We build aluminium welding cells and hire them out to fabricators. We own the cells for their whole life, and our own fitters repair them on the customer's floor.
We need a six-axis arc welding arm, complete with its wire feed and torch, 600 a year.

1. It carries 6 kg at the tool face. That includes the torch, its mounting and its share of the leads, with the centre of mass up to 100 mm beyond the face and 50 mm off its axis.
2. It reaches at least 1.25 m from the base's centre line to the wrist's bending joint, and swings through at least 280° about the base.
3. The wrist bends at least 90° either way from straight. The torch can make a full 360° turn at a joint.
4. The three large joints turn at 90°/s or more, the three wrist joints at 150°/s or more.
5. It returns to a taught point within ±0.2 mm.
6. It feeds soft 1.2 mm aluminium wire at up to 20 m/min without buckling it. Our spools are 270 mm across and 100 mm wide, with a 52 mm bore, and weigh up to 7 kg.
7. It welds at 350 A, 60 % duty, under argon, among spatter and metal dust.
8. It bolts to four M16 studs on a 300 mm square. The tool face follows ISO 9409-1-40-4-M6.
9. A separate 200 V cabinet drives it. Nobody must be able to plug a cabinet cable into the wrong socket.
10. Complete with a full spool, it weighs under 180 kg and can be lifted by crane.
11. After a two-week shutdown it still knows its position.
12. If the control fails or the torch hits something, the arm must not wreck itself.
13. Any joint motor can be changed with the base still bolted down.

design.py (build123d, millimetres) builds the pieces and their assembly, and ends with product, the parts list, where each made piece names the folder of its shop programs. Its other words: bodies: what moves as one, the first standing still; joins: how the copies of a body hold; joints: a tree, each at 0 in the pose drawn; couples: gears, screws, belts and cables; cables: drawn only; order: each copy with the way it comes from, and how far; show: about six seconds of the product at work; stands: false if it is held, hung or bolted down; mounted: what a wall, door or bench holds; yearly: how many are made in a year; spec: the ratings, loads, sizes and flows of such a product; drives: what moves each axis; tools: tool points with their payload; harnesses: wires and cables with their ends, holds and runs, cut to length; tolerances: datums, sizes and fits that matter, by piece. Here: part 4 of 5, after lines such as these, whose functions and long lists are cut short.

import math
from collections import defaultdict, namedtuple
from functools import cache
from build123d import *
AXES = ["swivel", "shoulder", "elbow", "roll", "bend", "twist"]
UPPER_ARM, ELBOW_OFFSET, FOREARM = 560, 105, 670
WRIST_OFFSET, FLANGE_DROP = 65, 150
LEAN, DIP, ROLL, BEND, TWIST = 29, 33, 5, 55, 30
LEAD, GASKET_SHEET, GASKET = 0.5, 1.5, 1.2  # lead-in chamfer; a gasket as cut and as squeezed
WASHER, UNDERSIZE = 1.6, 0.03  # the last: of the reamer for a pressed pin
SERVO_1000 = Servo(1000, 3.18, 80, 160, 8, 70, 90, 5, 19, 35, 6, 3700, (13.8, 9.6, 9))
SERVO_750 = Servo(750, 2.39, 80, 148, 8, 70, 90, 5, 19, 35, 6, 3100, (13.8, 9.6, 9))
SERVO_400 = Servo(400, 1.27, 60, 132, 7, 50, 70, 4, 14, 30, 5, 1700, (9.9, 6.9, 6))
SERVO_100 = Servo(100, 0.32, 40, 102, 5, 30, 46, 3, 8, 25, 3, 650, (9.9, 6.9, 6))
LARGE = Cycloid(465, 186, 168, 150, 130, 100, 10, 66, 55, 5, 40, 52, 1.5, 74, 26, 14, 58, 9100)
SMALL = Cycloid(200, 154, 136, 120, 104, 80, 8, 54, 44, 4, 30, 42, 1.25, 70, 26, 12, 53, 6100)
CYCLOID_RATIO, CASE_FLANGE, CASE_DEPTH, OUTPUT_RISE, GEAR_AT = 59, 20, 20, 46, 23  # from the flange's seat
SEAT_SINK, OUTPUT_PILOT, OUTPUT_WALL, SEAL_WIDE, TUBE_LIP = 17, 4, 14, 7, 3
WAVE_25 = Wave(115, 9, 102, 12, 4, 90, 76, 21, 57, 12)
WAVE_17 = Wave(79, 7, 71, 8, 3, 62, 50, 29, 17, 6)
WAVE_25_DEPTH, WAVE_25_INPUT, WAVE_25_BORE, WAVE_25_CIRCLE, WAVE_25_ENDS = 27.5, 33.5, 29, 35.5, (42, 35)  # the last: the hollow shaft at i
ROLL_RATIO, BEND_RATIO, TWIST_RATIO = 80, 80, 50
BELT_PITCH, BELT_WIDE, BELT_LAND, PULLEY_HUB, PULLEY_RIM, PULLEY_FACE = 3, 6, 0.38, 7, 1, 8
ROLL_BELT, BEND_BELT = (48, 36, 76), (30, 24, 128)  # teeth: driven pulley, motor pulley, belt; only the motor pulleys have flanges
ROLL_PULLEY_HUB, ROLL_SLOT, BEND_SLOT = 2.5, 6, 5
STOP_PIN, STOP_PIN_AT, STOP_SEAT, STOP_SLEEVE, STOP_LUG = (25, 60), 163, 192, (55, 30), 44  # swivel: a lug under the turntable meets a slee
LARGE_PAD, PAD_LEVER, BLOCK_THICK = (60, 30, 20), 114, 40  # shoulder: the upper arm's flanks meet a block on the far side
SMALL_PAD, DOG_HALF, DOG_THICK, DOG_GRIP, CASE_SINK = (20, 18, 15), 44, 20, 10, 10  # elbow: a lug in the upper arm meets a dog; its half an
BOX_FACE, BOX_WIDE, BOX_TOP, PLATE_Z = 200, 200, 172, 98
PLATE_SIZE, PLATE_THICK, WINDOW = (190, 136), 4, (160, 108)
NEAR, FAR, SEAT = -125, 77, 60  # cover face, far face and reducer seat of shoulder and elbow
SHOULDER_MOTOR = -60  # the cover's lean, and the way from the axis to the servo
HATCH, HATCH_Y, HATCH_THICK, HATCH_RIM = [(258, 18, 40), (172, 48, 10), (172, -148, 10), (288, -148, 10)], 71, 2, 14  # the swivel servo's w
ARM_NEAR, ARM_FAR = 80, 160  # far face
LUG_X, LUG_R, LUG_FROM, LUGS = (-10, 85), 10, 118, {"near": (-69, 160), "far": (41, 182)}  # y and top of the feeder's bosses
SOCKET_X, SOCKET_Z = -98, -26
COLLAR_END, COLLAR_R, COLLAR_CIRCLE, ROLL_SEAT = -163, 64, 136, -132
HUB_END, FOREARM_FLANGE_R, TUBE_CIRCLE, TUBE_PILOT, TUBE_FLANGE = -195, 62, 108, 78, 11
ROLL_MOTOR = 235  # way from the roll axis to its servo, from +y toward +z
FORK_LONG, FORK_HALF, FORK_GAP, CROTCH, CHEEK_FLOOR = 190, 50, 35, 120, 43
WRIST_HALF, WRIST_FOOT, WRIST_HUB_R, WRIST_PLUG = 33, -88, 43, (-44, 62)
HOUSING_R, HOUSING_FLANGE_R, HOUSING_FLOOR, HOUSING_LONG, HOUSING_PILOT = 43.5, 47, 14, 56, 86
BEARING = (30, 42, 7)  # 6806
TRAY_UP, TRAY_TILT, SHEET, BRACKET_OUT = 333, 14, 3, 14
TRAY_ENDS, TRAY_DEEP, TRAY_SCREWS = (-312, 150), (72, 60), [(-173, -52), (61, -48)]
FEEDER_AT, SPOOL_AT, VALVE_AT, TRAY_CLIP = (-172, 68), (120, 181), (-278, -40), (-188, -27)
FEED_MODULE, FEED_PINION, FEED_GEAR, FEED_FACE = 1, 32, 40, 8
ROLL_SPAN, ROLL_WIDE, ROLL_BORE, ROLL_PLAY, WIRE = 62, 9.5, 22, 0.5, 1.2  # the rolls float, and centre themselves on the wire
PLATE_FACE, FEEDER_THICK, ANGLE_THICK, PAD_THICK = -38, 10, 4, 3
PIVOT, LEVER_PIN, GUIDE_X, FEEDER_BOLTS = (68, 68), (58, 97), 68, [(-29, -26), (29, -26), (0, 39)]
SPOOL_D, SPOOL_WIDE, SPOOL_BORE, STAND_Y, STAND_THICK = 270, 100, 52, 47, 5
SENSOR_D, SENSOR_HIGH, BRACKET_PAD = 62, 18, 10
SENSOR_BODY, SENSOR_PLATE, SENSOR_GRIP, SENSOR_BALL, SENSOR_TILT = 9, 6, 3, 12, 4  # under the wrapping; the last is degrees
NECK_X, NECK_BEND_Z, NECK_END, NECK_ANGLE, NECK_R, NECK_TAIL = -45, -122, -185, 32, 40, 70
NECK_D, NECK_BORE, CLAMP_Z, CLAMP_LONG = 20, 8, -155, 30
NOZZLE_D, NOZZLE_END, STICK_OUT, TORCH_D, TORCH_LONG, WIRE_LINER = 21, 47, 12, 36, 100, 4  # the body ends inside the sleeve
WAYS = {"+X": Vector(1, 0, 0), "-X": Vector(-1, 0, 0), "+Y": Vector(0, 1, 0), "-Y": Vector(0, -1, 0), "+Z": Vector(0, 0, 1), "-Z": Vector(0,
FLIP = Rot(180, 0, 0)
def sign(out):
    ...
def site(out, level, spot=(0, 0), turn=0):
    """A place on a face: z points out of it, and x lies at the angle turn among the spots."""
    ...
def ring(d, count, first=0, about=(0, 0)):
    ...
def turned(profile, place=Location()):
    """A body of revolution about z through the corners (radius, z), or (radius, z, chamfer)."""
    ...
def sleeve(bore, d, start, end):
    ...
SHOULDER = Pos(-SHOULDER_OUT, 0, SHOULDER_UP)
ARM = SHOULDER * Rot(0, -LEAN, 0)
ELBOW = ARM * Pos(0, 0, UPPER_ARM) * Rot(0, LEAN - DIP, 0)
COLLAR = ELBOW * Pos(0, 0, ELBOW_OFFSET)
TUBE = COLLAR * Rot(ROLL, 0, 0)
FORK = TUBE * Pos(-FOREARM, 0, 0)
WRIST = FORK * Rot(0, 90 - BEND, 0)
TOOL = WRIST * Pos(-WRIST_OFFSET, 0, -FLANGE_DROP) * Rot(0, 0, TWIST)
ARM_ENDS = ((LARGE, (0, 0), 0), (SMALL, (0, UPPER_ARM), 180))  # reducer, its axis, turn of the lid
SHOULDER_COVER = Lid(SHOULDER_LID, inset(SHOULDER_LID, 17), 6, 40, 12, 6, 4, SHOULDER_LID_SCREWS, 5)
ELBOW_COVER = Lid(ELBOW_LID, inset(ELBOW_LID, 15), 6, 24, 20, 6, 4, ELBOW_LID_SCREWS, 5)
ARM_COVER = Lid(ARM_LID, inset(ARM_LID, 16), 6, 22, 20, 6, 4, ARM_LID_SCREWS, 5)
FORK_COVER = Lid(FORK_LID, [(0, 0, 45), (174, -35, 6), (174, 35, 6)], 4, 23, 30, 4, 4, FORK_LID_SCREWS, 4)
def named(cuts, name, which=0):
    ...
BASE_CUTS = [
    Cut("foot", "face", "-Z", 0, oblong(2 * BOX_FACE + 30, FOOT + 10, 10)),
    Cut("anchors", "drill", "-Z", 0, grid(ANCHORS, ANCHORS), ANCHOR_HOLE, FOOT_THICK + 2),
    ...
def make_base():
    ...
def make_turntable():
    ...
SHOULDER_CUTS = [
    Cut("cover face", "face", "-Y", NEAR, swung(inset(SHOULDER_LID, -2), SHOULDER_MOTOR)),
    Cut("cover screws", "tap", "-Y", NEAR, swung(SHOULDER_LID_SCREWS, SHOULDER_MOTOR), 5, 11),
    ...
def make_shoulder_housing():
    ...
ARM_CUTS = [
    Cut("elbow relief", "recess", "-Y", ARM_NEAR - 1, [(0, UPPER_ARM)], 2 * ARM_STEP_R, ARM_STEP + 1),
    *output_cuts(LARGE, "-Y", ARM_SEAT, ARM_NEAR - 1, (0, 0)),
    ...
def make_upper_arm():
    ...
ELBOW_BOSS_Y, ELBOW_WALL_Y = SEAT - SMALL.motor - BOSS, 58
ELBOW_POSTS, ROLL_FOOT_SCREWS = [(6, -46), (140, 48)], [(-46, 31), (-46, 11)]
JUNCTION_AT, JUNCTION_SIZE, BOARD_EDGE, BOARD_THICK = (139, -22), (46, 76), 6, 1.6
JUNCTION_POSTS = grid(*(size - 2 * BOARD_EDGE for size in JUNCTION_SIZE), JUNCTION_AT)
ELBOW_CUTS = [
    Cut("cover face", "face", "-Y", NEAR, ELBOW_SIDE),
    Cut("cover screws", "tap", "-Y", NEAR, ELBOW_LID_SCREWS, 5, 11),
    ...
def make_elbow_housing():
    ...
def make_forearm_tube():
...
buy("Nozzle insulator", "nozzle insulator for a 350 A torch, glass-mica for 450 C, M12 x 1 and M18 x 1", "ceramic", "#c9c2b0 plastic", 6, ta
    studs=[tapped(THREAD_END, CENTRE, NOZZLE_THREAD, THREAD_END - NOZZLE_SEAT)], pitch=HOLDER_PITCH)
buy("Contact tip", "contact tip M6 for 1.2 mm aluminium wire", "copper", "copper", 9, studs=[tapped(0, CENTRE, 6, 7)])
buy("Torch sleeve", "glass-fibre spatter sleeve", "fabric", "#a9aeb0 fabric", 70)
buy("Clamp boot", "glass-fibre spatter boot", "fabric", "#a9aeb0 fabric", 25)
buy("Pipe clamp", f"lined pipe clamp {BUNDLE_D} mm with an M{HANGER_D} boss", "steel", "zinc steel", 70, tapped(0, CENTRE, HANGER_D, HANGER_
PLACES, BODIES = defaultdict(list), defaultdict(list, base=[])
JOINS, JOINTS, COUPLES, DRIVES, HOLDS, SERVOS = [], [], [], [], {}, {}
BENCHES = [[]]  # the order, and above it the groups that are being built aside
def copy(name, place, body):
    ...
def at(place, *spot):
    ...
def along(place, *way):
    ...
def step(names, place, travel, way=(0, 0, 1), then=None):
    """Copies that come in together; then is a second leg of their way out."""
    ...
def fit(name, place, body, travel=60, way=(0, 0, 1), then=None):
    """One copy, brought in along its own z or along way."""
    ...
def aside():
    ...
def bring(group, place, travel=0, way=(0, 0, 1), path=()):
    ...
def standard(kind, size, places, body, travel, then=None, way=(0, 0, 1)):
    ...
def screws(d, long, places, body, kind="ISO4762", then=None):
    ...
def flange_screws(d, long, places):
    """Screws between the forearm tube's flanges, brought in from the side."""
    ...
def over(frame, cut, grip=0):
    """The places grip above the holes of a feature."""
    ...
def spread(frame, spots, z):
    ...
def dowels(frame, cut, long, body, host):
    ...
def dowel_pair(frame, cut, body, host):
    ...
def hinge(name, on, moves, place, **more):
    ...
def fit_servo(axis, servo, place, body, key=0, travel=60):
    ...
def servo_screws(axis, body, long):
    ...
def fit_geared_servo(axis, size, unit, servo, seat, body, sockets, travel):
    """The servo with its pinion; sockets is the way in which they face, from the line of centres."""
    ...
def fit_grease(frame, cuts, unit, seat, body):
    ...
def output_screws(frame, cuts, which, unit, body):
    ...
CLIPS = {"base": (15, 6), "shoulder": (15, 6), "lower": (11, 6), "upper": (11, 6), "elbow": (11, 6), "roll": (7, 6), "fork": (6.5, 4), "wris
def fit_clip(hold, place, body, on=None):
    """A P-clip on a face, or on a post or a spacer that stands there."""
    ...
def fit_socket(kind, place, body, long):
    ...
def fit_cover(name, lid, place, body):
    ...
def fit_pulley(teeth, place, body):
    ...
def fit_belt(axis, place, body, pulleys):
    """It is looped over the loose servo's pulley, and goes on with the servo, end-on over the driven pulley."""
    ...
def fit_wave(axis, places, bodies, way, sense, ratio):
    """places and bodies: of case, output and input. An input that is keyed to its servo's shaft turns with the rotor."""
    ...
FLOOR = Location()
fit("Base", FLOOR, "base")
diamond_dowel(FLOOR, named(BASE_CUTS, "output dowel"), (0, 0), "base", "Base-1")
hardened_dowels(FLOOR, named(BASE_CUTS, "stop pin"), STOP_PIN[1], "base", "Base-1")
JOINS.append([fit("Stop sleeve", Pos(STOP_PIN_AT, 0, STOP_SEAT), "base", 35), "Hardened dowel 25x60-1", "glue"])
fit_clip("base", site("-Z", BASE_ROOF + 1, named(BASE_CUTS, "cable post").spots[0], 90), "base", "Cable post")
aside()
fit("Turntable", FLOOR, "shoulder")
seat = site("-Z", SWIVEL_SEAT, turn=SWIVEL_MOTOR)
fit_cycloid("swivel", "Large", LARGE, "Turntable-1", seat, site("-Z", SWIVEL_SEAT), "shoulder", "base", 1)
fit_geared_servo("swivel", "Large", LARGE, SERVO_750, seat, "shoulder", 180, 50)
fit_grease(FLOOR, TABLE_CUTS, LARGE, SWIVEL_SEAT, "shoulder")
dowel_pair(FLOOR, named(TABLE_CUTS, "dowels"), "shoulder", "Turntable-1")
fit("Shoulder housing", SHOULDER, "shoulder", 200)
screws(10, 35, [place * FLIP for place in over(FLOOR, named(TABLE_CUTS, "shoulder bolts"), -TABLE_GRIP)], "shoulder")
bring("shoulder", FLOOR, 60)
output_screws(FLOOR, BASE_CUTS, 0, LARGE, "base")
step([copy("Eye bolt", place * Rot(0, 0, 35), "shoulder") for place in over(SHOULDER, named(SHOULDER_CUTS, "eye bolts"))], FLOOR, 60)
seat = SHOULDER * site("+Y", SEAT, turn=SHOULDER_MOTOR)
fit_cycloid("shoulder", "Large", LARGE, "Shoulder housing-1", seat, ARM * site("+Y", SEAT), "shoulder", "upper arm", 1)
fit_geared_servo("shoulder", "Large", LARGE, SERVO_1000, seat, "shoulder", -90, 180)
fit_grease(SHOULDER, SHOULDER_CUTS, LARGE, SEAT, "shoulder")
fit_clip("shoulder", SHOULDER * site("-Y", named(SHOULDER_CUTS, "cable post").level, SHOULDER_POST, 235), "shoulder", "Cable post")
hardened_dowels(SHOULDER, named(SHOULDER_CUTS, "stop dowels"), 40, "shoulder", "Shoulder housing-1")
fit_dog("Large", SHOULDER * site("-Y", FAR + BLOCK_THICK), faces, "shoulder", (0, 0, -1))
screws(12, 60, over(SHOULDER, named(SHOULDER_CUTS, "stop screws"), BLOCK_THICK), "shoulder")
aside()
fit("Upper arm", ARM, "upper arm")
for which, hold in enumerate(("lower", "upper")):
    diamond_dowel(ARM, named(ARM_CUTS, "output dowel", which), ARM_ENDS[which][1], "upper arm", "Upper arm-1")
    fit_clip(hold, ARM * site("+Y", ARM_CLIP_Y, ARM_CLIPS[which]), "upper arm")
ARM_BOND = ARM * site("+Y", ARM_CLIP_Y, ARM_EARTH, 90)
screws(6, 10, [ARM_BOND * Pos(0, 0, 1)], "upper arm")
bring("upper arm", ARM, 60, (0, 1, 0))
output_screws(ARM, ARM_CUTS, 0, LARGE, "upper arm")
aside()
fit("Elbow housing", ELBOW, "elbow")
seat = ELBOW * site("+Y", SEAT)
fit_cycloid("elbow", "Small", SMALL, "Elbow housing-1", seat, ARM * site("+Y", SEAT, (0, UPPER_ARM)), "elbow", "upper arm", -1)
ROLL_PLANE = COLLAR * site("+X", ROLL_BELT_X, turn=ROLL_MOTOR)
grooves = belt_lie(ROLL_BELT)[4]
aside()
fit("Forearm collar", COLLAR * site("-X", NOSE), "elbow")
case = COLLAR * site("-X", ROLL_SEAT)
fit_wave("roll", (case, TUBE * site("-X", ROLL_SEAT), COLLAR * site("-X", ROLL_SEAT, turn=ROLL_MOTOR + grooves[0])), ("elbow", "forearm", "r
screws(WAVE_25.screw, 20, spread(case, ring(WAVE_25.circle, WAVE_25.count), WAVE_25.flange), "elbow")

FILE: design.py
place = COLLAR * site("+X", ROLL_SEAT + WAVE_25_INPUT, turn=ROLL_MOTOR + grooves[0])
driven = fit("Pulley 48", place, "roll input", 20)
screws(3, 16, spread(place, ring(WAVE_25_CIRCLE, 6), ROLL_PULLEY_HUB + 2 * PULLEY_RIM + PULLEY_FACE), "roll input")
place = TUBE * site("-X", ROLL_FACE)
fit("Forearm hub", place, "forearm", 30)

places = spread(place, ring(WAVE_25.out_circle, WAVE_25.out_count), HUB_FLOOR)
standard("ISO7089", "M4", places, "forearm", 40)
screws(4, 16, [seat * Pos(0, 0, 0.8) for seat in places], "forearm")
fit("Roll cable tube", place, "forearm", 130)
screws(3, 8, over(place, LINER_CUTS[0]), "forearm")
bring("collar", COLLAR, 60, (-1, 0, 0))
screws(6, 20, over(ELBOW, named(ELBOW_CUTS, "collar screws"), COLLAR_GRIP), "elbow")
fit_geared_servo("elbow", "Small", SMALL, SERVO_400, seat, "elbow", 0, 180)
aside()
fit("Roll motor bracket", ELBOW * site("+X", ROLL_MOTOR_X - SHEET, ROLL_MOTOR_AT, -90), "elbow")
fit_servo("roll", SERVO_100, ELBOW * site("-X", ROLL_MOTOR_X, ROLL_MOTOR_AT, 180), "elbow", 180 - ROLL_MOTOR - grooves[1])
servo_screws("roll", "elbow", 8)
driver = fit_pulley(ROLL_BELT[1], ELBOW * site("-X", ROLL_MOTOR_X - SHEET - 1, ROLL_MOTOR_AT, ROLL_MOTOR + grooves[1]), "roll rotor")
fit_belt("roll", ROLL_PLANE, "elbow", [driver, driven])
bring("roll servo", ELBOW, path=[(60, -0.5, 0), (5, -2, -12), (0, -140, 0)])
screws(5, 12, over(ELBOW, named(ELBOW_CUTS, "bracket screws"), SHEET), "elbow")
fit("Blanking plug", over(ELBOW, named(ELBOW_CUTS, "plug"))[0], "elbow", 10)
fit_grease(ELBOW, ELBOW_CUTS, SMALL, SEAT, "elbow")
places = [ELBOW * site("-Y", ELBOW_WALL_Y, spot) for spot in JUNCTION_POSTS]
step([copy("Long board post", place, "elbow") for place in places], places[0], 60, then=along(ELBOW, -15, -150, 0))
JUNCTION = ELBOW * site("-Y", ELBOW_WALL_Y - JUNCTION_POST, JUNCTION_AT)
BENCHES[-1].append({"put": [copy("Junction board", JUNCTION, "elbow")], "path": [along(ELBOW, 0, -20, 0), along(ELBOW, -10, 0, 0), along(ELBOW, 0, -140, 0)]})
screws(4, 8, [place * Pos(0, 0, JUNCTION_POST + BOARD_THICK) for place in places], "elbow", then=along(ELBOW, -10, -150, 0))
fit_clip("elbow", ELBOW * site("-Y", ELBOW_BOSS_Y, ELBOW_POSTS[0], 90), "elbow", "Cable post")
fit_clip("roll", ELBOW * site("-Y", ELBOW_WALL_Y, ELBOW_POSTS[1]), "elbow", "Cable post")
FEEDER_SOCKET = ELBOW * site("-X", SOCKET_X, (0, SOCKET_Z))
fit_socket("feeder", FEEDER_SOCKET, "elbow", 8)
bring("elbow", ELBOW, 60, (0, -1, 0))
output_screws(ARM, ARM_CUTS, 1, SMALL, "upper arm")

# ---------------------------------------------------------------- forearm and wrist
fit("Forearm tube", TUBE, "forearm", 20, (-1, 0, 0))
flange_screws(5, 20, over(TUBE * site("-X", ROLL_FACE), HUB_CUTS[0], TUBE_FLANGE - 1))
aside()
fit("Wrist fork", FORK, "forearm")
dowel_pair(FORK, named(FORK_CUTS, "dowels"), "forearm", "Wrist fork-1")
aside()
fit("Wrist body", WRIST, "wrist")
place = FORK * site("+Y", WRIST_HALF - BEARING[2])
rings = step([copy("Wrist bearing outer ring", place, "wrist"), copy("Wrist bearing inner ring", place, "forearm")], place, 20)
JOINS.append([rings[0], "Wrist body-1", "press"])
dowels(WRIST, named(WRIST_CUTS, "output dowels"), 12, "wrist", "Wrist body-1")
fit("Blanking plug", over(WRIST, named(WRIST_CUTS, "plug"))[0], "wrist", 10)
HOUSING = WRIST * site("-Z", WRIST_FOOT, (-WRIST_OFFSET, 0))
aside()
fit("Wrist housing", HOUSING, "wrist")
fit_servo("twist", SERVO_100, HOUSING * Pos(0, 0, -3), "wrist")
servo_screws("twist", "wrist", 12)
for which in (0, 1):
    screws(5, 6, over(HOUSING, named(HOUSING_CUTS, "grease plug", which)), "wrist")
case = HOUSING * Pos(0, 0, HOUSING_FLOOR + WAVE_17.flange)
output = case * Rot(0, 0, -TWIST)
fit_wave("twist", (case, output, case), ("wrist", "tool", "twist rotor"), 1, -1, TWIST_RATIO)
screws(3, 16, spread(case, ring(WAVE_17.circle, WAVE_17.count), 0), "wrist")
JOINS.append([fit("Flange seal", HOUSING * Pos(0, 0, HOUSING_LONG) * FLIP, "wrist", 20, (0, 0, -1)), "Wrist housing-1", "press"])
FLANGE = output * Pos(0, 0, WAVE_17.rise)
aside()
fit("Tool flange", FLANGE, "tool")
dowels(FLANGE, named(FLANGE_CUTS, "tool dowel"), 12, "tool", "Tool flange-1")
dowels(FLANGE, named(FLANGE_CUTS, "output dowels"), 12, "tool", "Tool flange-1")
bring("tool flange", FLANGE, 20)
screws(4, 12, over(output, TWIST_THREADS, 4), "tool")
bring("twist drive", HOUSING, 120)
screws(4, 20, spread(WRIST, FOOT_SCREWS, WRIST_FOOT + FOOT_GRIP), "wrist")
bring("wrist", FORK, 130, (-1, 0, 0))
grooves, PULLEY_Y = belt_lie(BEND_BELT)[4], -CHEEK_FLOOR - WAVE_17.flange - 1
case = FORK * site("+Y", -CHEEK_FLOOR)
fit_wave("bend", (case, WRIST * site("+Y", -CHEEK_FLOOR), FORK * site("+Y", -CHEEK_FLOOR, turn=grooves[0])), ("forearm", "wrist", "bend input"), -1, 1, BEND_RATIO)
screws(3, 14, over(FORK, named(FORK_CUTS, "reducer screws"), WAVE_17.flange), "forearm")
screws(4, 12, over(WRIST * site("+Y", -CHEEK_FLOOR), BEND_THREADS, BEND_WALL), "wrist")
fit_clip("wrist", WRIST * site("+Y", BEND_FACE + BEND_WALL, turn=90), "wrist", "Clip spacer")
fit("Wrist trunnion", FORK * site("+Y", CHEEK_FLOOR), "forearm", 30)
screws(4, 10, over(FORK, named(FORK_CUTS, "trunnion screws"), 3), "forearm", "ISO7380")
driven = fit_pulley(BEND_BELT[0], FORK * site("-Y", PULLEY_Y, turn=grooves[0]), "bend input")
aside()
fit("Bend motor plate", FORK * site("-Y", -CHEEK_FLOOR, (BEND_MOTOR, 0)), "forearm")
fit_servo("bend", SERVO_100, FORK * site("-Y", -CHEEK_FLOOR, (BEND_MOTOR, 0), 90), "forearm", grooves[1] - 90)
servo_screws("bend", "forearm", 8)
driver = fit_pulley(BEND_BELT[1], FORK * site("-Y", PULLEY_Y, (BEND_MOTOR, 0), grooves[1]), "bend rotor")
fit_belt("bend", FORK * site("-Y", PULLEY_Y - PULLEY_HUB - PULLEY_RIM - PULLEY_FACE / 2), "forearm", [driver, driven])
bring("bend servo", FORK, 130, (0, -1, 0))
screws(4, 10, over(FORK, named(FORK_CUTS, "plate screws"), SHEET), "forearm")
fit_clip("fork", FORK * site("+Y", CHEEK_FLOOR, FORK_CLIP, 90), "forearm")
bring("fork", FORK, 30, (-1, 0, 0))
flange_screws(6, 20, over(FORK, named(FORK_CUTS, "tube screws"), TUBE_FLANGE - 1))

# ---------------------------------------------------------------- connector plate and covers
PLATE = site("+X", BOX_FACE, (0, PLATE_Z))
aside()
fit("Connector plate", PLATE, "base")
for kind, spot in BASE_SOCKETS:
    fit_socket(kind, PLATE * Pos(*spot, PLATE_THICK), "base", 6)
for place in spread(PLATE, BATTERY_POSTS, 0):
    fit("Short board post", place * FLIP, "base", 10)
    screws(4, 10, [place * Pos(0, 0, PLATE_THICK)], "base", "ISO7380")
fit("Battery board", PLATE * Pos(*BATTERY_BOARD_AT, -BOARD_POST) * FLIP, "base", 20)
screws(4, 8, [place * FLIP for place in spread(PLATE, BATTERY_POSTS, -BOARD_POST - BOARD_THICK)], "base")
CELL = PLATE * Pos(*CELL_AT, PLATE_THICK)  # the cell is changed from outside, while the controller feeds the encoders
fit("Cell holder", CELL, "base")
screws(3, 6, spread(CELL, CELL_SCREWS, 3), "base")
fit("Backup cell", CELL * Pos(0, 0, -28), "base")
fit("Cell cap", CELL, "base", 10)
EARTH = PLATE * Pos(*EARTH_STUD) * FLIP
EARTH_SCREW = screws(4, 5, [EARTH * Pos(0, 0, 1)], "base")[0]
bring("connector plate", PLATE, 50)
screws(5, 12, over(FLOOR, named(BASE_CUTS, "plate screws"), PLATE_THICK), "base")
fit_cover("Shoulder", SHOULDER_COVER, SHOULDER * site("-Y", NEAR, turn=SHOULDER_MOTOR), "shoulder")
fit("Hatch gasket", SHOULDER * site("-Y", HATCH_Y + (GASKET + GASKET_SHEET) / 2), "shoulder", 20, (0, 0, -1))
fit("Shoulder hatch", SHOULDER * site("-Y", HATCH_Y + GASKET + HATCH_THICK), "shoulder", 20, (0, 0, -1))
screws(5, 12, over(SHOULDER, named(SHOULDER_CUTS, "hatch screws"), GASKET + HATCH_THICK), "shoulder", "ISO7380")
for _, axis, turn in ARM_ENDS:
    fit_cover("Arm", ARM_COVER, ARM * site("+Y", ARM_FAR, axis, turn + 180), "upper arm")
fit_cover("Elbow", ELBOW_COVER, ELBOW * site("-Y", NEAR), "elbow")
for out in ("-Y", "+Y"):
    fit_cover("Fork", FORK_COVER, FORK * site(out, sign(out) * FORK_HALF), "forearm")

# ---------------------------------------------------------------- tray, feeder and spool
TRAY = ELBOW * Pos(0, 0, TRAY_UP) * Rot(0, TRAY_TILT, 0)
FEEDER = TRAY * site("-Y", PLATE_FACE, FEEDER_AT)


def bolts(places, grip, long, kind="ISO4762", then=None):
    screws(6, long, places, "elbow", kind)
    standard("ISO7040", "M6", [place * Pos(0, 0, -grip) * FLIP for place in places], "elbow", 12, then)


def meshed(driver, teeth, turn, spot):
    """The turn of a feed gear at spot that meshes with the driver."""
    way = math.degrees(math.atan2(spot[1] - driver[1], spot[0] - driver[0]))
    return way + 180 + ((way - turn) * teeth + 180) / FEED_GEAR


def fit_feed_gear(name, spot, turn, drive, driver, teeth):
    place = FEEDER * Pos(*spot, FEEDER_THICK + ROLL_PLAY / 2) * Rot(0, 0, turn)
    aside()
    wheel = fit("Feed gear", place, name)
    JOINS.append([fit("Feed bush", place * Pos(0, 0, (FEED_HUB - FEED_BUSH[2]) / 2), name, 25), wheel, "press"])
    JOINS.append([fit("Drive pin", place * Pos(*DRIVE_PIN[0]), name, 25), wheel, "press"])
    bring(name, place, 30)
    hinge(name, "elbow", name, place)
    COUPLES.append({"follows": name, "drive": drive, "ratio": -teeth / FEED_GEAR, "between": [wheel, driver]})
    return wheel


for which, (side, (_, top)) in enumerate(LUGS.items()):
    fit(f"{side.title()} feeder bracket", ELBOW * Pos(0, 0, top), "elbow")
    screws(6, 16, over(ELBOW, named(ELBOW_CUTS, "feeder screws", which), SHEET), "elbow")
aside()
fit("Feeder tray", TRAY * FLIP, "elbow")
fit("Insulating pad", TRAY, "elbow")
fit("Feeder angle", TRAY * Pos(0, 0, PAD_THICK), "elbow")
step([copy("Insulating bush", place, "elbow") for place in spread(TRAY, ANGLE_SCREWS, PAD_THICK + ANGLE_THICK)], TRAY, 10)
stack = PAD_THICK + ANGLE_THICK + BUSH_FLANGE[1]
step([copy("Large washer", place, "elbow") for place in spread(TRAY, ANGLE_SCREWS, stack)], TRAY, 10)
bolts(spread(TRAY, ANGLE_SCREWS, stack + WASHER), stack + WASHER + SHEET, 25)
fit("Spool stand", TRAY, "elbow")
bolts(spread(TRAY, STAND_SCREWS, STAND_THICK), STAND_THICK + SHEET, 16)
VALVE = TRAY * Pos(*VALVE_AT)
fit("Gas valve", VALVE, "elbow")
screws(4, 8, [place * FLIP for place in spread(TRAY, VALVE_SCREWS, -SHEET)], "elbow")
FEED_MOTOR = FEEDER * Pos(0, 0, -FEEDER_THICK - ANGLE_THICK)
FEED_PARTS = step([copy("Feed motor", FEED_MOTOR, "elbow"), copy("Feed motor shaft", FEED_MOTOR * Rot(0, 0, 180), "feed")], FEEDER, 50, (0, 0, -1))
aside()
fit("Feeder plate", FEEDER * Pos(0, 0, -FEEDER_THICK), "elbow")
dowels(FEEDER * Pos(0, 0, -FEEDER_THICK), named(FEEDER_PLATE.cuts, "guide dowels"), 12, "elbow", "Feeder plate-1")
for place in spread(FEEDER, GUIDES, 0):
    fit("Guide post", place, "elbow", 10)
    screws(6, 20, [place * Pos(0, 0, -FEEDER_THICK) * FLIP], "elbow")
bring("feeder plate", FEEDER, 40)
screws(6, 25, spread(FEEDER, FEEDER_BOLTS, 0), "elbow")
place = FEEDER * Pos(0, 0, FEEDER_THICK) * Rot(0, 0, 180)
pinion = fit("Feed pinion", place, "feed", 25)
screws(5, 6, over(place, FEED_PINION_SIZES[2][0], -0.5), "feed", "ISO4026")
hinge("feed", "elbow", "feed", place)
for end, lower, upper, pivot, flip in zip(("front", "rear"), LOWER_ROLLS, UPPER_ROLLS, PIVOTS, (Pos(0, 0, FEEDER_THICK) * Rot(0, 180, 0), Location())):
    aside()
    fit("Pressure arm", FEEDER * flip, "elbow")  # it swings a degree or two on its pivot, and is drawn at rest
    pin = FEEDER * Pos(math.copysign(LEVER_PIN[0], pivot[0]), LEVER_PIN[1], FEEDER_THICK)
    swivel = fit("Swivel pin", pin, "elbow", 15)
    JOINS.append([standard("DIN6799", "6", [pin * Pos(0, 0, CLIP_GROOVE[0]) * Rot(0, 0, -90)], "elbow", 15, way=(-1, 0, 0))[0], swivel, "snap"])
    bring(f"{end} pressure arm", FEEDER, 40)
    standard("ISO7089", "M8", [FEEDER * Pos(*pivot, FEEDER_THICK)], "elbow", 20)
    fit("Shoulder screw 8x12", FEEDER * Pos(*pivot), "elbow", 30)
    fit("Roll spacer", FEEDER * Pos(*lower), "elbow", 30)
    turn = meshed((0, 0), FEED_PINION, 180, lower)
    wheel = fit_feed_gear(f"{end} drive roll", lower, turn, "feed", pinion, FEED_PINION)
    fit_feed_gear(f"{end} pressure roll", upper, meshed(lower, FEED_GEAR, turn, upper), f"{end} drive roll", wheel, FEED_GEAR)
    for place, kind, axle in zip(PLACES["Feed gear"][-2:], ("drive", "pressure"), (30, 20)):
        fit("Feed roll", place * Pos(0, 0, FEED_FACE), f"{end} {kind} roll", 15)
        fit("Roll washer", place * Pos(0, 0, FEED_HUB + ROLL_PLAY / 2), "elbow", 10)
        fit(f"Shoulder screw 8x{axle}", place * Pos(0, 0, 20 - axle - ROLL_PLAY / 2), "elbow", 45)

# One rod and spring draw both pressure arms together; z runs forward from the front arm's pin.
ROD = FEEDER * site("-X", -LEVER_PIN[0] - 6.5, (LEVER_PIN[1], FEEDER_THICK + SWIVEL_UP))
ROD_LONG, ROD_SPAN = 190, 2 * LEVER_PIN[0] + 13
standard("ROD", f"M6x{ROD_LONG}", [ROD * Pos(0, 0, ROD_LONG - ROD_SPAN - 9)], "elbow", ROD_LONG)
standard("ISO7040", "M6", [ROD * Pos(0, 0, -ROD_SPAN) * FLIP], "elbow", 10)
standard("ISO7089", "M6", [ROD], "elbow", 60)
fit("Pressure spring", ROD * Pos(0, 0, WASHER), "elbow")
fit("Pressure knob", ROD * Pos(0, 0, WASHER + SPRING["fitted_length"]), "elbow", 25)
OUTLET = TRAY * site("-X", FEEDER_AT[0] - GUIDE_X - 10, (PLATE_FACE - WIRE_UP, FEEDER_AT[1] + WIRE_Z), 180)
INLET = TRAY * site("+X", FEEDER_AT[0] + GUIDE_X + 10, (PLATE_FACE - WIRE_UP, FEEDER_AT[1] + WIRE_Z), -90)
CENTRE_GUIDE, seated = FEEDER * Pos(0, WIRE_Z), Pos(0, 0, OUTLET_FLOOR - GUIDE_HALF)
for name, place, tube in (("Centre post", CENTRE_GUIDE, site("+X", 0, (0, WIRE_UP))), ("Wire outlet", OUTLET, seated), ("Wire straightener", INLET, seated)):
    aside()
    JOINS.append([fit(name, place, "elbow"), fit("Guide tube", place * tube, "elbow", 35, (0, 0, -1)), "glue" if "bought" in PIECES[name] else "press"])
    bring(name.lower(), place, 45)
screws(4, 35, over(CENTRE_GUIDE, CENTRE_CUTS[0]), "elbow")
screws(5, 6, spread(FEEDER, GUIDES, WIRE_UP + 11), "elbow")
fit("Conduit coupling", OUTLET * Pos(0, 0, 40), "elbow", 35)
screws(4, 6, over(OUTLET, OUTLET_CUTS[0], 2), "elbow")
SPINDLE = TRAY * site("-Y", STAND_Y - STAND_THICK, SPOOL_AT)
HUB_PARTS = step([copy("Spool spindle", SPINDLE, "elbow"), copy("Spool hub", SPINDLE, "spool")], SPINDLE, 20)
screws(10, 20, [SPINDLE * Pos(0, 0, -STAND_THICK) * FLIP], "elbow")
hinge("spool", "elbow", "spool", SPINDLE, holds_by=HUB_PARTS)
drop = Vector(HANGER_PATH[-1]) - Vector(HANGER_PATH[-2])
HANGER = TRAY * Location(Plane(HANGER_PATH[-1], drop.cross(WAYS["+Y"]), drop)) * Pos(0, 0, -HANGER_IN)
place = TRAY * site("+Y", TRAY_SIDES[1], HANGER_PATH[0][::2])
standard("ISO4032", f"M{HANGER_D}", [place * Pos(0, 0, -SHEET) * FLIP], "elbow", 15, along(TRAY, 60, 0, 0))
fit("Hanger rod", TRAY, "elbow", 170, (0, -1, 0))
standard("ISO4032", f"M{HANGER_D}", [place], "elbow", 20)
fit("Pipe clamp", HANGER, "elbow", 20)
place = TRAY * site("-Y", TRAY_SIDES[0], TRAY_CLIP, -135)
fit_clip("tray", place, "elbow")
standard("ISO7040", "M6", [place * Pos(0, 0, -SHEET) * FLIP], "elbow", 10, along(TRAY, 0, 0, -80))
bring("feeder", TRAY, 90)

for out, y in zip(("-Y", "+Y"), TRAY_SIDES):
    for spot in TRAY_SCREWS:
        bolts([TRAY * site(out, y, spot)], 2 * SHEET, 14, "ISO7380", along(TRAY, math.copysign(150, spot[0]), 0, -30))
SIDE_CLAMP = ELBOW * site("-Y", TRAY_SIDES[0] + SHEET, BUNDLE_CLAMP)
fit("Pipe clamp", SIDE_CLAMP, "elbow", 20)
screws(HANGER_D, 16, [SIDE_CLAMP * Pos(0, 0, -SHEET) * FLIP], "elbow", then=along(ELBOW, 200, 0, 0))
fit("Wire spool", SPINDLE * Pos(0, 0, 10), "spool", 130)
fit("Spool nut", SPINDLE * Pos(0, 0, 10 + SPOOL_WIDE), "spool", 20)
fit("Feeder plug", FEEDER_SOCKET, "elbow", 20)

# ---------------------------------------------------------------- torch
step([copy("Shock sensor", TOOL, "tool"), copy("Shock sensor plate", TOOL, "torch")], TOOL, 20, (0, 0, -1))
screws(6, 12, over(FLANGE, named(FLANGE_CUTS, "tool screws"), SENSOR_GRIP), "tool")
aside()
fit("Torch bracket", TOOL, "torch")
dowels(TOOL, named(TORCH_CUTS, "dowel"), 12, "torch", "Torch bracket-1")
bring("torch bracket", TOOL, 20, (0, 0, -1))
screws(6, 16, over(TOOL, SENSOR_THREADS, BRACKET_PAD), "torch")
TIP = TOOL * site("-Z", NECK_END, (NECK_X, 0))
TORCH = TOOL * Pos(*NECK_PATH[-1]) * Rot(0, -NECK_ANGLE, 0)
aside()
fit("Torch neck", TOOL, "torch")
fit("Torch body", TORCH, "torch", 30)
fit("Tip holder", TIP, "torch", 15)
fit("Nozzle insulator", TIP, "torch", 30)
fit("Contact tip", TIP * Pos(0, 0, TIP_SEAT), "torch", 12)
fit("Gas nozzle", TIP, "torch", 50)
bring("torch", TOOL, 60, (-1, 0, 0))
CAP = TOOL * site("-X", NECK_X - CLAMP_GAP / 2, (0, CLAMP_Z))
fit("Torch clamp cap", CAP, "torch", 20)
screws(5, 30, over(CAP, CAP_CUTS[0]), "torch")
JOINS += [["Torch clamp cap-1", "Torch neck-1", "clamp"]]
for name, frame, core, d, cuff in (("Torch sleeve", TORCH, "Torch body-1", TORCH_D, site("+Z", SLEEVE_END)), ("Clamp boot", TOOL * Pos(NECK_X, 0, 0), "Torch neck-1", NECK_D, site("-Z", BOOT_END))):
    buy(f"Tie band {d}", f"glass-cloth tie band, wound round {d} mm", "fabric", "#a9aeb0 fabric", d / 50, flexible=True)
    wrap, band = copy(name, frame, "torch"), copy(f"Tie band {d}", frame * cuff, "torch")
    BENCHES[-1] += [{"put": [wrap], "in_place": "wound"}, {"put": [band], "in_place": "tied"}]
    JOINS += [[band, wrap, "tie"], [band, core, "tie"]]

# Rated: the servo's torque through its gearing, at 80 % for spur and cycloidal stages and 65 % for strain wave gears. Peak: the drivers' limits, set for the reducers.
# The controller's limits and the stops of axes 1 to 3 end the travel; overtravel switches are left out
RATED = [round(0.8 * servo.torque * CYCLOID_RATIO * unit.wheel / unit.pinion) for servo, unit in ((SERVO_750, LARGE), (SERVO_1000, LARGE), (SERVO_400, SMALL))]
RATED += [round(0.65 * SERVO_100.torque * ratio) for ratio in (ROLL_RATIO * ROLL_BELT[0] / ROLL_BELT[1], BEND_RATIO * BEND_BELT[0] / BEND_BELT[1], TWIST_RATIO)]
for axis, rated, peak, speed in zip(AXES, RATED, (800, 1000, 400, 60, 43, 20), (120, 120, 130, 280, 280, 400)):
    DRIVES.append({"joint": axis, "by": SERVOS[axis][2][::3], "rated": rated, "peak": peak, "speed": speed, "brake": True})
DRIVES.append({"joint": "feed", "by": FEED_PARTS, "rated": 2, "peak": 5, "speed": 1500})

# ================================================================ wiring
# The servo drivers, the brake outputs and the stop circuit are in the controller's cabinet; its cables end at the base's three sockets.
#   200 V three-phase from drivers 1 to 6 (4, 5.7, 2.6 and 3 x 1.1 A) and 24 V from brake outputs 1 to 6 (0.4 A each): axes 1 to 3 on the power socket, 4 to 6 on the wrist power socket
#   24 V from the welder: feed motor 3 A and gas valve 0.2 A; the shock sensor's contact lies in the stop circuit, 0.01 A: wrist power socket, feeder socket
#   5 V, 0.07 A and one data pair for each encoder: signal socket, battery board, and for axes 4 to 6 the junction board; 3.6 V from the cell keeps their counts
#   every data pair is twisted and screened; the screens go on through both boards to pin 17 of the signal socket, and are earthed in the cabinet
#   welding current, 350 A at 60 % duty, and argon from the welder: the sleeved cable outside the arm
# The clips beside a joint are closed with that joint in the middle of its travel; the wires lie loose in their braid.
MOTOR_WIRES = {1000: ("AWG18", 5.7), 750: ("AWG18", 4), 400: ("AWG22", 2.6), 100: ("AWG24", 1.1)}
FEEDER_WIRES = [("FEED+", "AWG20", "red", 3), ("FEED-", "AWG20", "black", 3), ("GAS+", "AWG26", "brown", 0.2), ("GAS-", "AWG26", "blue", 0.2), ("SHOCK+", "AWG26", "white", 0.01), ("SHOCK-", "AWG26", "grey", 0.01)]
COLOURS = ["red", "black", "orange", "brown", "blue", "violet", "green", "yellow", "white", "grey"]
TRUNK_SUPPLY = 0.2  # mm2 of the two cores that feed the three wrist encoders


def encoder_nets(*axes):
    return ["+5V", "GND", "BAT", "SCREEN"] + [f"SD{n}{pole}" for n in axes for pole in "PN"]


SIGNAL_NETS = ["+5V", "GND"] * 2 + encoder_nets(1, 2, 3, 4, 5, 6)[4:] + ["SCREEN"]


def end(on, by, place, spot, out, **more):
    return {"on": on, "by": by, "at": at(place, *spot), "out": along(place, *out), **more}


def solder_cups(on, place, rings):
    """The back of a round socket; rings: diameter and number of pins."""
    pins = [at(place, *spot, -SOCKET_BACK) for d, count in rings for spot in ring(d, count)]
    return end(on, "solder", place, (0, 0, -SOCKET_BACK), (0, 0, -1), pins={str(k + 1): pin for k, pin in enumerate(pins)})


def inline(spot, out, mate):
    """One half of a plug pair in the elbow."""
    return {"by": "Micro-Fit 2x3", "body": "elbow", "at": at(ELBOW, *spot), "out": along(ELBOW, *WAYS[out]), "row": along(ELBOW, *WAYS["+Z" if "X" in out else "+X"]), "mates": mate, "keyed": "numbered sleeves"}


def way(frame, *spots):
    return [at(frame, *spot) for spot in spots]


def run(cover, *via):
    return {"via": list(via), "cover": cover}


def breakout(frame, spot, direction, **more):
    return {"at": at(frame, *spot), "along": along(frame, *direction), **more}


def encoder_cable(start, finish, *axes):
    """The screen's drain wire counts as a core."""
    nets, trunk = encoder_nets(*axes), len(axes) > 1
    cores = f"{len(nets) - 2}x0.08 + 2x{TRUNK_SUPPLY}" if trunk else f"{len(nets)}x0.08"
    colours = [f"{colour} {TRUNK_SUPPLY} mm2" if trunk and k < 2 else colour for k, colour in enumerate(COLOURS)]
    return {"kind": f"{cores} screened robot cable", "d": 4.3 if len(axes) == 1 else 5, "from": start, "to": finish,
            "cores": [[net, str(k + 1), str(k + 1), colours[k], 0.07 * len(axes) if k < 2 else 0.01] for k, net in enumerate(nets)]}


FEEDER_LINK = (-12, -45, -66)
ARM_PLUGS = {
    "power1": solder_cups("Power socket-1", PLACES["Power socket"][0], [(30, 13), (15, 7)]),
    "power2": solder_cups("Wrist power socket-1", PLACES["Wrist power socket"][0], [(31, 15), (18, 9), (6, 2)]),
    "feeder": inline(FEEDER_LINK, "+X", "Feeder tail.link"),
    "earth": end("Connector plate-1", "ring M4", EARTH, (0, 0, 0), (-1, 0, 0), row=along(EARTH)),
    "bond": end("Upper arm-1", "ring M6", ARM_BOND, (0, 0, 0), (1, 0, 0), row=along(ARM_BOND)),
    **{f"battery{n}": {"board": "Battery board-1", "ref": f"J{n + 1}", "keyed": "numbered sleeves"} for n in (1, 2, 3, 4)},
    "trunk": {"board": "Junction board-1", "ref": "J1"},
}
ARM_CABLES = [*[encoder_cable(f"battery{n}", f"encoder{n}", n) for n in (1, 2, 3)], encoder_cable("battery4", "trunk", 4, 5, 6)]
WRIST_PLUGS, WRIST_WIRES, WRIST_CABLES, LINKS = {}, [], [], {5: (110, -20, -22), 6: (110, -38, -22)}
ARM_WIRES = [["PE", "power1.19", "earth.1", "AWG16 green-yellow"], ["PE", "power1.20", "bond.1", "AWG22 flex PTFE green-yellow"]]
ARM_WIRES += [[net, f"power2.{19 + k}", f"feeder.{k + 1}", f"{size} flex PTFE {colour}", amps] for k, (net, size, colour, amps) in enumerate(FEEDER_WIRES)]
for n, axis in enumerate(AXES, 1):
    servo, place, parts = SERVOS[axis]
    (size, amps), more = MOTOR_WIRES[servo.watts], {"row": along(place, 0, 1, 0), "keyed": "numbered sleeves"}
    plugs, wires, cables = (WRIST_PLUGS, WRIST_WIRES, WRIST_CABLES) if n in LINKS else (ARM_PLUGS, ARM_WIRES, ARM_CABLES)
    if axis == "twist":  # plugged before the servo goes into the wrist body; the wires are drawn out through the trunnion
        more["after"] = parts[0]
    plugs[f"motor{n}"] = end(parts[0], "Mini-Fit 2x3" if servo.frame == 80 else "Micro-Fit 2x3", place, servo_sockets(servo)[0], (1, 0, 0), **more)
    plugs[f"encoder{n}"] = end(parts[2], "JST PA 6", place, servo_sockets(servo)[1], (1, 0, 0), **more)
    if n in LINKS:  # the wrist's harness parts in the elbow, so that it and the roll belt can be changed alone
        ARM_PLUGS[f"link{n}"] = inline(LINKS[n], "-Z", f"Wrist.link{n}")
        WRIST_PLUGS[f"link{n}"] = inline(LINKS[n], "+Z", f"Arm.link{n}")
    cores = [(f"U{n}", size, "red", amps), (f"V{n}", size, "white", amps), (f"W{n}", size, "black", amps), ("PE", size, "green-yellow", 0), (f"BRAKE{n}+", "AWG26", "yellow", 0.4), (f"BRAKE{n}-", "AWG26", "blue", 0.4)]
    for k, (net, gauge, colour, load) in enumerate(cores, 1):
        ARM_WIRES.append([net, f"power{(n + 2) // 3}.{(n - 1) % 3 * 6 + k}", f"{'link' if n in LINKS else 'motor'}{n}.{k}", f"{gauge} flex PTFE 600 V {colour}", load])
        if n in LINKS:
            WRIST_WIRES.append([net, f"link{n}.{k}", f"motor{n}.{k}", *ARM_WIRES[-1][3:]])
    if n > 3:
        plugs[f"junction{n}"] = {"board": "Junction board-1", "ref": f"J{n - 2}", "keyed": "numbered sleeves"}
        wires += [[net, f"junction{n}.{k + 1}", f"encoder{n}.{k + 1}", f"AWG28 flex PTFE {COLOURS[k]}", 0.07] for k, net in enumerate(encoder_nets(n)[:3])]
        pair = encoder_cable(f"junction{n}", f"encoder{n}", n)
        cables.append(pair | {"kind": "2x0.08 screened twisted pair robot cable", "d": 2.2, "cores": pair["cores"][3:]})

ARM_HARNESS = {  # soldered to the base's sockets on the bench, and drawn up through the arm plugs first
    "name": "Arm", "after": "@fork", "ends": ARM_PLUGS, "wires": ARM_WIRES,
    "holds": {name: HOLDS[name] for name in ("base", "shoulder", "lower", "upper", "elbow")} | {
        "y1": breakout(SHOULDER, (105, -32, 22), (1, 0, -0.6)),
        "y4": breakout(ELBOW, (80, -92, 62), (-1, 0, 0)),
        "y5": breakout(ELBOW, (80, -52, -66), (1, 0.6, 0))},
    "runs": [
        ["earth", 145, *way(PLATE, (-10, -4, -8), (-40, -16, -28)), "power1"],
        run("ties", "power1", 180, [150, -55, 38], [115, -20, 42], "base"), run("ties", "power2", 170, [150, 22, 38], [115, 25, 48], "base"),
        *[[f"battery{n}", 165, [138, y, 135], [104, y / 2, 104], "base"] for n, y in zip((1, 2, 3, 4), (-48, -28, 42, 18))],
        run("braid", "base", 540, *way(FLOOR, (20, 2, 92), (0, 0, 165), (0, 0, 280), (-15, -35, 345), (-40, -80, 420)), "shoulder"),
        run("ties", "shoulder", 165, *way(SHOULDER, (24, -66, 58), (48, -33, 52)), "y1"),
        run("ties", "y1", 160, *way(SHOULDER, (140, -5, -45), (152, 3, -85)), "motor1"), ["y1", 120, "encoder1"],
        ["y1", 100, *way(SHOULDER, (120, -55, -12)), "motor2"], ["y1", 195, *way(SHOULDER, (134, -52, 0), (104, -80, -14), (82, -104, -22), (92, -126, -28)), "encoder2"],
        run("braid", "shoulder", 430, *way(SHOULDER, (8, -85, 52), (-8, -55, 20), (0, 0, 0), (0, 105, 0)), *way(ARM, (0, 158, 35), (2, 148, 80)), "lower"),
        run("braid", "lower", 332, "upper"), ["lower", 75, *way(ARM, (-11, 134, 152)), "bond"],
        run("braid", "upper", 430, *way(ARM, (2, 148, UPPER_ARM - 80), (0, 158, UPPER_ARM - 35)), *way(ELBOW, (0, 105, 0), (0, 5, 0), (-25, -45, -8), (-42, -78, -42)), "elbow"),
        run("ties", "elbow", 95, *way(ELBOW, (34, -68, -63)), "feeder"),
        run("ties", "elbow", 180, *way(ELBOW, (100, -75, -48), (126, -62, -16)), "motor3"), ["elbow", 200, *way(ELBOW, (95, -98, -60), (128, -104, -30)), "encoder3"],
        ["elbow", 215, *way(ELBOW, (95, -82, -52), (138, -45, -34)), "trunk"],
        run("ties", "elbow", 280, *way(ELBOW, (110, -88, -50), (142, -90, 0), (122, -92, 50)), "y4"), run("twisted", "junction4", 180, *way(ELBOW, (143, -55, 8), (120, -85, 52)), "y4"),
        ["y4", 125, *way(ELBOW, (0, -92, 60)), "motor4"], run("twisted", "y4", 90, "encoder4"),
        run("ties", "elbow", 85, "y5"), *[["y5", 65, f"link{n}"] for n in LINKS]],
    "cables": ARM_CABLES}
WRIST_HARNESS = {
    "name": "Wrist", "after": "@fork", "ends": WRIST_PLUGS, "wires": WRIST_WIRES,
    "holds": {"roll": HOLDS["roll"], "fork": HOLDS["fork"], "wrist": HOLDS["wrist"] | {"after": HOLDS["wrist"]["by"]}},
    "runs": [
        *[[f"link{n}", 70, "roll"] for n in LINKS], *[run("twisted", f"junction{n}", 75, "roll") for n in LINKS],
        run("braid", "roll", 805, *way(COLLAR, (108, -18, -13), (40, 0, 0), (-75, 0, 0), (-170, 0, 0)), *way(FORK, (220, 0, -15), (170, 3, -29), (145, 25, -31), (130, 52, -22)), "fork"),
        run("ties", "fork", 160, *way(FORK, (70, 55, 10), (90, 58, 25), (132, 54, 30), (140, 24, 38)), "motor5"),
        run("twisted", "fork", 130, *way(FORK, (72, 58, 8), (92, 62, 22), (138, 55, 32)), "encoder5"),
        run("braid", "fork", 170, *way(FORK, (45, 58, 0), (12, 60, 0), (0, 44, 0)), *way(WRIST, (5, 26, 4), (18, 10, -2)), "wrist"),
        ["wrist", 43, "motor6"], ["wrist", 45, "encoder6"]],
    "cables": WRIST_CABLES}
FEEDER_TAIL = {  # soldered on the bench; its plug goes in through the socket's hole
    "name": "Feeder tail", "after": HOLDS["roll"]["by"],
    "ends": {"socket": solder_cups("Feeder socket-1", FEEDER_SOCKET, [(10, 6)]), "link": inline(FEEDER_LINK, "-X", "Arm.feeder")},
    "runs": [run("ties", "socket", 110, *way(ELBOW, (-58, -15, -40)), "link")],
    "wires": [[net, f"socket.{k}", f"link.{k}", f"{size} PTFE {colour}", amps] for k, (net, size, colour, amps) in enumerate(FEEDER_WIRES, 1)]}
SIGNAL_LINK = {
    "name": "Signal link", "after": EARTH_SCREW,
    "ends": {"socket": solder_cups("Signal socket-1", PLACES["Signal socket"][0], [(19, 11), (9, 6)]), "board": {"board": "Battery board-1", "ref": "J1"}},
    "runs": [run("twisted", "socket", 115, *way(PLATE, (50, -10, -42), (36, 28, -45)), "board")],
    "wires": [[net, f"socket.{k + 1}", f"board.{k + 1}", f"AWG26 {COLOURS[k % 2 if k < 4 else 4 + (k - 4) % 6]}", 0.21 if k < 4 else 0.01] for k, net in enumerate(SIGNAL_NETS)]}
CELL_LEAD = {
    "name": "Cell lead", "after": EARTH_SCREW,
    "ends": {"cell": end("Cell holder-1", "lead", CELL, (0, 0, -CELL_BARREL[1]), (0, 0, -1)), "board": {"board": "Battery board-1", "ref": "J6"}},
    "runs": [["cell", 75, *way(PLATE, (54, 24, -68), (43, 22, -48)), "board"]],
    "wires": [["CELL", "cell.1", "board.1", "AWG26 red", 0.01], ["GND", "cell.2", "board.2", "AWG26 black", 0.01]]}


def twin_cable(kind, d, finish, first):
    return {"kind": kind, "d": d, "from": "plug", "to": finish, "cores": [[net, str(first + k), str(k + 1), colour, amps] for k, (net, _, colour, amps) in enumerate(FEEDER_WIRES[first - 1:first + 1])]}


INTO_WRAP = way(TORCH, (-15, 20, WRAP_END + 40), (-15, 25, WRAP_END - 80))
WELDING_HARNESS = {
    "name": "Welding set",
    "ends": {
        "welder": {"by": "open", "body": "elbow", "at": [164, -225, 1258], "out": [-0.85, 0, -0.5]},
        "plug": end("Feeder socket-1", "M23 6", FEEDER_SOCKET, (0, 0, PLUG_END), (0, 0, 1), drawn="Feeder plug-1"),
        "motor": end("Feed motor-1", "Mini-Fit 2x2", FEED_MOTOR, FEED_MOTOR_SOCKET, (-1, 0, 0), row=along(FEED_MOTOR)),
        "coil": end("Gas valve-1", "lead", VALVE, VALVE_LEAD, (-1, 0, 0)),
        "gas in": end("Gas valve-1", "fitting", VALVE, VALVE_IN, (1, 0, 0)),
        "gas out": end("Gas valve-1", "fitting", VALVE, VALVE_OUT, (0, -1, 0)),
        "conduit": end("Conduit coupling-1", "fitting", OUTLET, (0, 0, 40 + CONDUIT_END), (0, 0, 1)),
        "torch": end("Torch body-1", "mould", TORCH, (0, 0, TORCH_LONG), (0, 0, 1)),
        "sensor": end("Shock sensor-1", "lead", TOOL, (-SENSOR_D / 2, 0, -SENSOR_BODY / 2), (-1, 0, 0))},
    "holds": {
        "hanger": breakout(HANGER, (0, 0, BUNDLE_UP), (1, 0, 0), by="Pipe clamp-1"), "side": breakout(SIDE_CLAMP, (0, 0, BUNDLE_UP), (1, 0, 0), by="Pipe clamp-2"), "tray": HOLDS["tray"],
        "y1": breakout(FLOOR, (-389, -170, 1196), (-1, 0.5, -0.7)), "y2": breakout(FLOOR, (-880, -152, 1124), (0.1, -0.9, -0.45)),
        "y3": breakout(TORCH, (0, 0, TORCH_LONG + 40), (0, 0, -1)), "cuff": breakout(TORCH, (30.5, 0, 80), (0, 0, -1), by="tape", on="Torch sleeve-1")},
    "runs": [
        run("grey sleeve", "welder", 460, [53, -225, 1209], [-61, -225, 1197], [-165, -225, 1231], "hanger"), run("grey sleeve", "hanger", 168, "y1"), run("grey sleeve", "y1", 185, "side"),
        # The torch's three leads have slack for the whole travel of roll, bend and twist, and hang without ties between them
        run("grey sleeve", "side", 1190, [-647, -118, 1070], [-741, -125, 995], [-820, -130, 920], [-910, -135, 855], [-1010, -140, 820], [-1123, -150, 825], [-1260, -160, 860], *INTO_WRAP, "y3"),
        run("sleeve", "conduit", 920, [-1175, -85, 1125], [-1230, -180, 1060], [-1275, -260, 970], [-1335, -235, 860], *way(TORCH, (25, 0, WRAP_END)), "y3"),
        run("grey sleeve", "y3", 40, "torch"),
        run("sleeve", "y1", 540, *way(TRAY, (150, -95, -80), (105, -55, -66), (40, -40, -32), (-100, -38, -20)), "gas in"),
        run("sleeve", "gas out", 85, "y2"), ["tray", 150, [-820, -105, 1150], [-865, -118, 1145], "y2"],
        run("sleeve", "y2", 1020, [-875, -170, 1030], [-895, -150, 900], [-996, -140, 825], [-1123, -140, 830], [-1260, -150, 865], *INTO_WRAP, "y3"),
        ["plug", 480, [-585, -25, 815], [-615, -95, 880], [-635, -130, 965], [-660, -150, 1045], [-695, -130, 1105], "tray"],
        ["tray", 225, *way(TRAY, (-250, -98, 30), (-305, -88, 36), (-322, -60, 34)), "coil"],
        ["tray", 230, *way(TRAY, (-236, -80, 18), (-252, -45, 28), (-268, -5, 45), (-268, 20, 64)), "motor"],
        ["y3", 80, "cuff"], ["cuff", 80, "sensor"]],
    "cables": [
        *[{"kind": "welding robot cable", "d": 11.5, "from": "welder", "to": "torch", "amps": 135}] * 2,
        {"kind": "PU hose 8x5", "d": 8, "from": "welder", "to": "gas in"}, {"kind": "PU hose 8x5", "d": 8, "from": "gas out", "to": "torch"},
        {"kind": "wire conduit hose", "d": 14, "from": "conduit", "to": "torch"},
        twin_cable("2x0.75 cable", 6.5, "motor", 1), twin_cable("2x0.5 cable", 6, "coil", 3), twin_cable("2x0.25 robot cable", 4.2, "sensor", 5)]}
HARNESSES = [ARM_HARNESS, WRIST_HARNESS, FEEDER_TAIL, SIGNAL_LINK, CELL_LEAD, WELDING_HARNESS]

# The limp upper part of the torch's sleeve, the conduit's liner in the neck, and the welding wire from the spool and out of the tip.
CABLES = [
    {"d": WRAP_D, "finish": "#a9aeb0 fabric", "through": [
        ["torch", at(TORCH, 0, 0, TORCH_LONG), along(TORCH)], ["torch", at(TORCH, -8, -72, WRAP_END), along(TORCH, 0.15, -0.5, 0.85)]]},
    {"d": WIRE_LINER, "finish": "white plastic", "through": [
        ["torch", at(TORCH, 0, 0, -1), along(TORCH, 0, 0, -1)], ["torch", at(TORCH, 0, 0, 12 - NECK_TAIL), along(TORCH, 0, 0, -1)],
        ["torch", at(TOOL, NECK_X, 0, NECK_BEND_Z - 12), along(TIP)], ["torch", at(TIP, 0, 0, TIP_SEAT - 7), along(TIP)]]},
    {"d": WIRE, "finish": "aluminium", "through": [["elbow", at(TRAY, SPOOL_AT[0] - 14, -45, SPOOL_AT[1] - 103), along(TRAY, -1, -0.1, 0.14)], ["elbow", at(INLET, 0, 0, 70), along(INLET, 0, 0, -1)], ["elbow", at(OUTLET), along(OUTLET)]]},
    {"d": WIRE, "finish": "aluminium", "through": [["torch", at(TIP, 0, 0, NOZZLE_END - 5), along(TIP)], ["torch", at(TIP, 0, 0, NOZZLE_END + STICK_OUT), along(TIP)]]}]


def reach(out, up):
    """Shoulder, elbow and bend that move the wrist so far from its place, with the torch's lean kept."""
    (x, _, z), long = FORK.position - SHOULDER.position + Vector(-out, 0, up), math.hypot(FOREARM, ELBOW_OFFSET)
    span = math.hypot(x, z)
    lean = math.atan2(-x, z) - math.acos((UPPER_ARM**2 + span**2 - long**2) / (2 * UPPER_ARM * span))
    dip = math.atan2(UPPER_ARM * math.cos(lean) - z, -x - UPPER_ARM * math.sin(lean)) + math.atan2(ELBOW_OFFSET, FOREARM)
    shoulder, forearm = LEAN - math.degrees(lean), DIP - math.degrees(dip)
    return {"shoulder": round(shoulder, 1), "elbow": round(forearm - shoulder, 1), "bend": round(-forearm, 1)}


SHOW = [
    {"move": reach(-130, 0) | {"feed": -720, "spool": -110}, "seconds": 0.8, "steady": True},
    {"move": reach(-260, 0) | {"feed": -1440, "spool": -220}, "seconds": 0.8, "steady": True},
    {"move": reach(-230, 260) | {"swivel": -25, "roll": 35, "twist": 80}, "seconds": 1.2},
    {"move": reach(-150, 0) | {"swivel": -30, "roll": 20}, "seconds": 0.7},
    {"move": {"swivel": 10, "roll": -25, "twist": -120, "feed": -3240, "spool": -495}, "seconds": 2, "steady": True},
    {"move": reach(0, 0) | {"swivel": 0, "roll": 0, "twist": 0}, "seconds": 0.8}]


def copies(name, shape):
    return [place * shape for place in PLACES[name]]

if __name__ == "__main__":
    assembly = Compound(children=[
        *copies("Base", make_base()),  # Base
        *copies("Dowel 6x16", dowel(6, 16)),  # Dowel 6x16
        *copies("Diamond pin 6x16", diamond_pin(*DIAMOND_PINS[6])),  # Diamond pin 6x16
        *copies("Hardened dowel 25x60", dowel(*STOP_PIN)),  # Hardened dowel 25x60
        *copies("Stop sleeve", make_stop_sleeve()),  # Stop sleeve
        *copies("Cable post", standoff(6, CABLE_POST, 10)),  # Cable post
        *copies("P clip 15", p_clip(*CLIPS["base"])),  # P clip 15
        *copies("Cap screw M6x10", cap_screw(6, 10)),  # Cap screw M6x10
        *copies("Turntable", make_turntable()),  # Turntable
        *copies("Large tube seal", lip_seal(LARGE.tube, LARGE.seal, SEAL_WIDE)),  # Large tube seal
        *copies("Large reducer case", cycloid_case(LARGE)),  # Large reducer case
        *copies("Large reducer output", cycloid_output(LARGE)),  # Large reducer output
        *copies("Large reducer input", cycloid_input(LARGE)),  # Large reducer input
        *copies("Large wheel", make_large_wheel()),  # Large wheel
        *copies("Cap screw M5x20", cap_screw(5, 20)),  # Cap screw M5x20
        *copies("Cap screw M8x35", cap_screw(8, 35)),  # Cap screw M8x35
        *copies("Large cable tube", make_large_cable_tube()),  # Large cable tube
        *copies("O ring 37.5x1.5", o_ring(37.5)),  # O ring 37.5x1.5
        *copies("Servo 750 W stator", servo_stator(SERVO_750)),  # Servo 750 W stator
        *copies("Servo 750 W brake", servo_brake(SERVO_750)),  # Servo 750 W brake
        *copies("Servo 750 W encoder", servo_encoder(SERVO_750)),  # Servo 750 W encoder
        *copies("Servo 750 W rotor", servo_rotor(SERVO_750)),  # Servo 750 W rotor
        *copies("Large pinion", make_large_pinion()),  # Large pinion
        *copies("Set screw M5x6", set_screw(5, 6)),  # Set screw M5x6
        *copies("Cap screw M5x16", cap_screw(5, 16)),  # Cap screw M5x16
        *copies("Grease nipple", make_grease_nipple()),  # Grease nipple
        *copies("Shoulder housing", make_shoulder_housing()),  # Shoulder housing
        *copies("Cap screw M10x35", cap_screw(10, 35)),  # Cap screw M10x35
        *copies("Cap screw M10x30", cap_screw(10, 30)),  # Cap screw M10x30
        *copies("Eye bolt", make_eye_bolt()),  # Eye bolt
        *copies("Hardened dowel 12x40", dowel(12, 40)),  # Hardened dowel 12x40
        *copies("Large stop dog", make_large_stop_dog()),  # Large stop dog
        *copies("Large stop pad", stop_pad(LARGE_PAD)),  # Large stop pad
        *copies("Cap screw M12x60", cap_screw(12, 60)),  # Cap screw M12x60
        *copies("Cap screw M8x45", cap_screw(8, 45)),  # Cap screw M8x45
        *copies("Servo 1000 W stator", servo_stator(SERVO_1000)),  # Servo 1000 W stator
        *copies("Servo 1000 W brake", servo_brake(SERVO_1000)),  # Servo 1000 W brake
        *copies("Servo 1000 W encoder", servo_encoder(SERVO_1000)),  # Servo 1000 W encoder
        *copies("Servo 1000 W rotor", servo_rotor(SERVO_1000)),  # Servo 1000 W rotor
        *copies("Upper arm", make_upper_arm()),  # Upper arm
        *copies("P clip 11", p_clip(*CLIPS["lower"])),  # P clip 11
        *copies("Elbow housing", make_elbow_housing()),  # Elbow housing
        *copies("Small tube seal", lip_seal(SMALL.tube, SMALL.seal, SEAL_WIDE)),  # Small tube seal
        *copies("Small reducer case", make_small_reducer_case()),  # Small reducer case
        *copies("Small reducer output", cycloid_output(SMALL)),  # Small reducer output
        *copies("Small reducer input", cycloid_input(SMALL)),  # Small reducer input
        *copies("Small wheel", make_small_wheel()),  # Small wheel
        *copies("Cap screw M4x20", cap_screw(4, 20)),  # Cap screw M4x20
        *copies("Small stop dog", make_small_stop_dog()),  # Small stop dog
        *copies("Small stop pad", stop_pad(SMALL_PAD)),  # Small stop pad
        *copies("Hardened dowel 8x24", dowel(8, 24)),  # Hardened dowel 8x24
        *copies("Cap screw M8x25", cap_screw(8, 25)),  # Cap screw M8x25
        *copies("Small cable tube", make_small_cable_tube()),  # Small cable tube
        *copies("O ring 27.5x1.5", o_ring(27.5)),  # O ring 27.5x1.5
        *copies("Forearm collar", make_forearm_collar()),  # Forearm collar
        *copies("Roll reducer case", make_roll_reducer_case()),  # Roll reducer case
        *copies("Roll reducer output", make_roll_reducer_output()),  # Roll reducer output
        *copies("Roll reducer input", make_roll_reducer_input()),  # Roll reducer input
        *copies("Cap screw M3x16", cap_screw(3, 16)),  # Cap screw M3x16
        *copies("Pulley 48", make_roll_pulley()),  # Pulley 48
        *copies("Forearm hub", make_forearm_hub()),  # Forearm hub
        *copies("Washer M4", turned(sleeve(4.3, 9, 0, 0.8))),  # Washer M4
        *copies("Cap screw M4x16", cap_screw(4, 16)),  # Cap screw M4x16
        *copies("Roll cable tube", make_roll_cable_tube()),  # Roll cable tube
        *copies("Cap screw M3x8", cap_screw(3, 8)),  # Cap screw M3x8
        *copies("Cap screw M6x20", cap_screw(6, 20)),  # Cap screw M6x20
        *copies("Servo 400 W stator", servo_stator(SERVO_400)),  # Servo 400 W stator
        *copies("Servo 400 W brake", servo_brake(SERVO_400)),  # Servo 400 W brake
        *copies("Servo 400 W encoder", servo_encoder(SERVO_400)),  # Servo 400 W encoder
        *copies("Servo 400 W rotor", servo_rotor(SERVO_400)),  # Servo 400 W rotor
        *copies("Small pinion", make_small_pinion()),  # Small pinion
        *copies("Cap screw M4x14", cap_screw(4, 14)),  # Cap screw M4x14
        *copies("Roll motor bracket", make_roll_motor_bracket()),  # Roll motor bracket
        *copies("Servo 100 W stator", servo_stator(SERVO_100)),  # Servo 100 W stator
        *copies("Servo 100 W brake", servo_brake(SERVO_100)),  # Servo 100 W brake
        *copies("Servo 100 W encoder", servo_encoder(SERVO_100)),  # Servo 100 W encoder
        *copies("Servo 100 W rotor", servo_rotor(SERVO_100)),  # Servo 100 W rotor
        *copies("Pulley 30", shaft_pulley(30, flanged=False)),  # Pulley 30
        *copies("Pulley 36", shaft_pulley(36, flanged=True)),  # Pulley 36
        *copies("Set screw M4x4", set_screw(4, 4)),  # Set screw M4x4
        *copies("Cap screw M5x12", cap_screw(5, 12)),  # Cap screw M5x12
        *copies("Roll belt", timing_belt(ROLL_BELT)),  # Roll belt
        *copies("Blanking plug", make_blanking_plug()),  # Blanking plug
        *copies("Long board post", standoff(4, JUNCTION_POST, 8)),  # Long board post
        *copies("Junction board", make_junction_board()),  # Junction board
        *copies("Cap screw M4x8", cap_screw(4, 8)),  # Cap screw M4x8
        *copies("P clip 7", p_clip(*CLIPS["roll"])),  # P clip 7
        *copies("Feeder socket", panel_socket("feeder")),  # Feeder socket
        *copies("Cap screw M8x30", cap_screw(8, 30)),  # Cap screw M8x30
        *copies("Forearm tube", make_forearm_tube()),  # Forearm tube
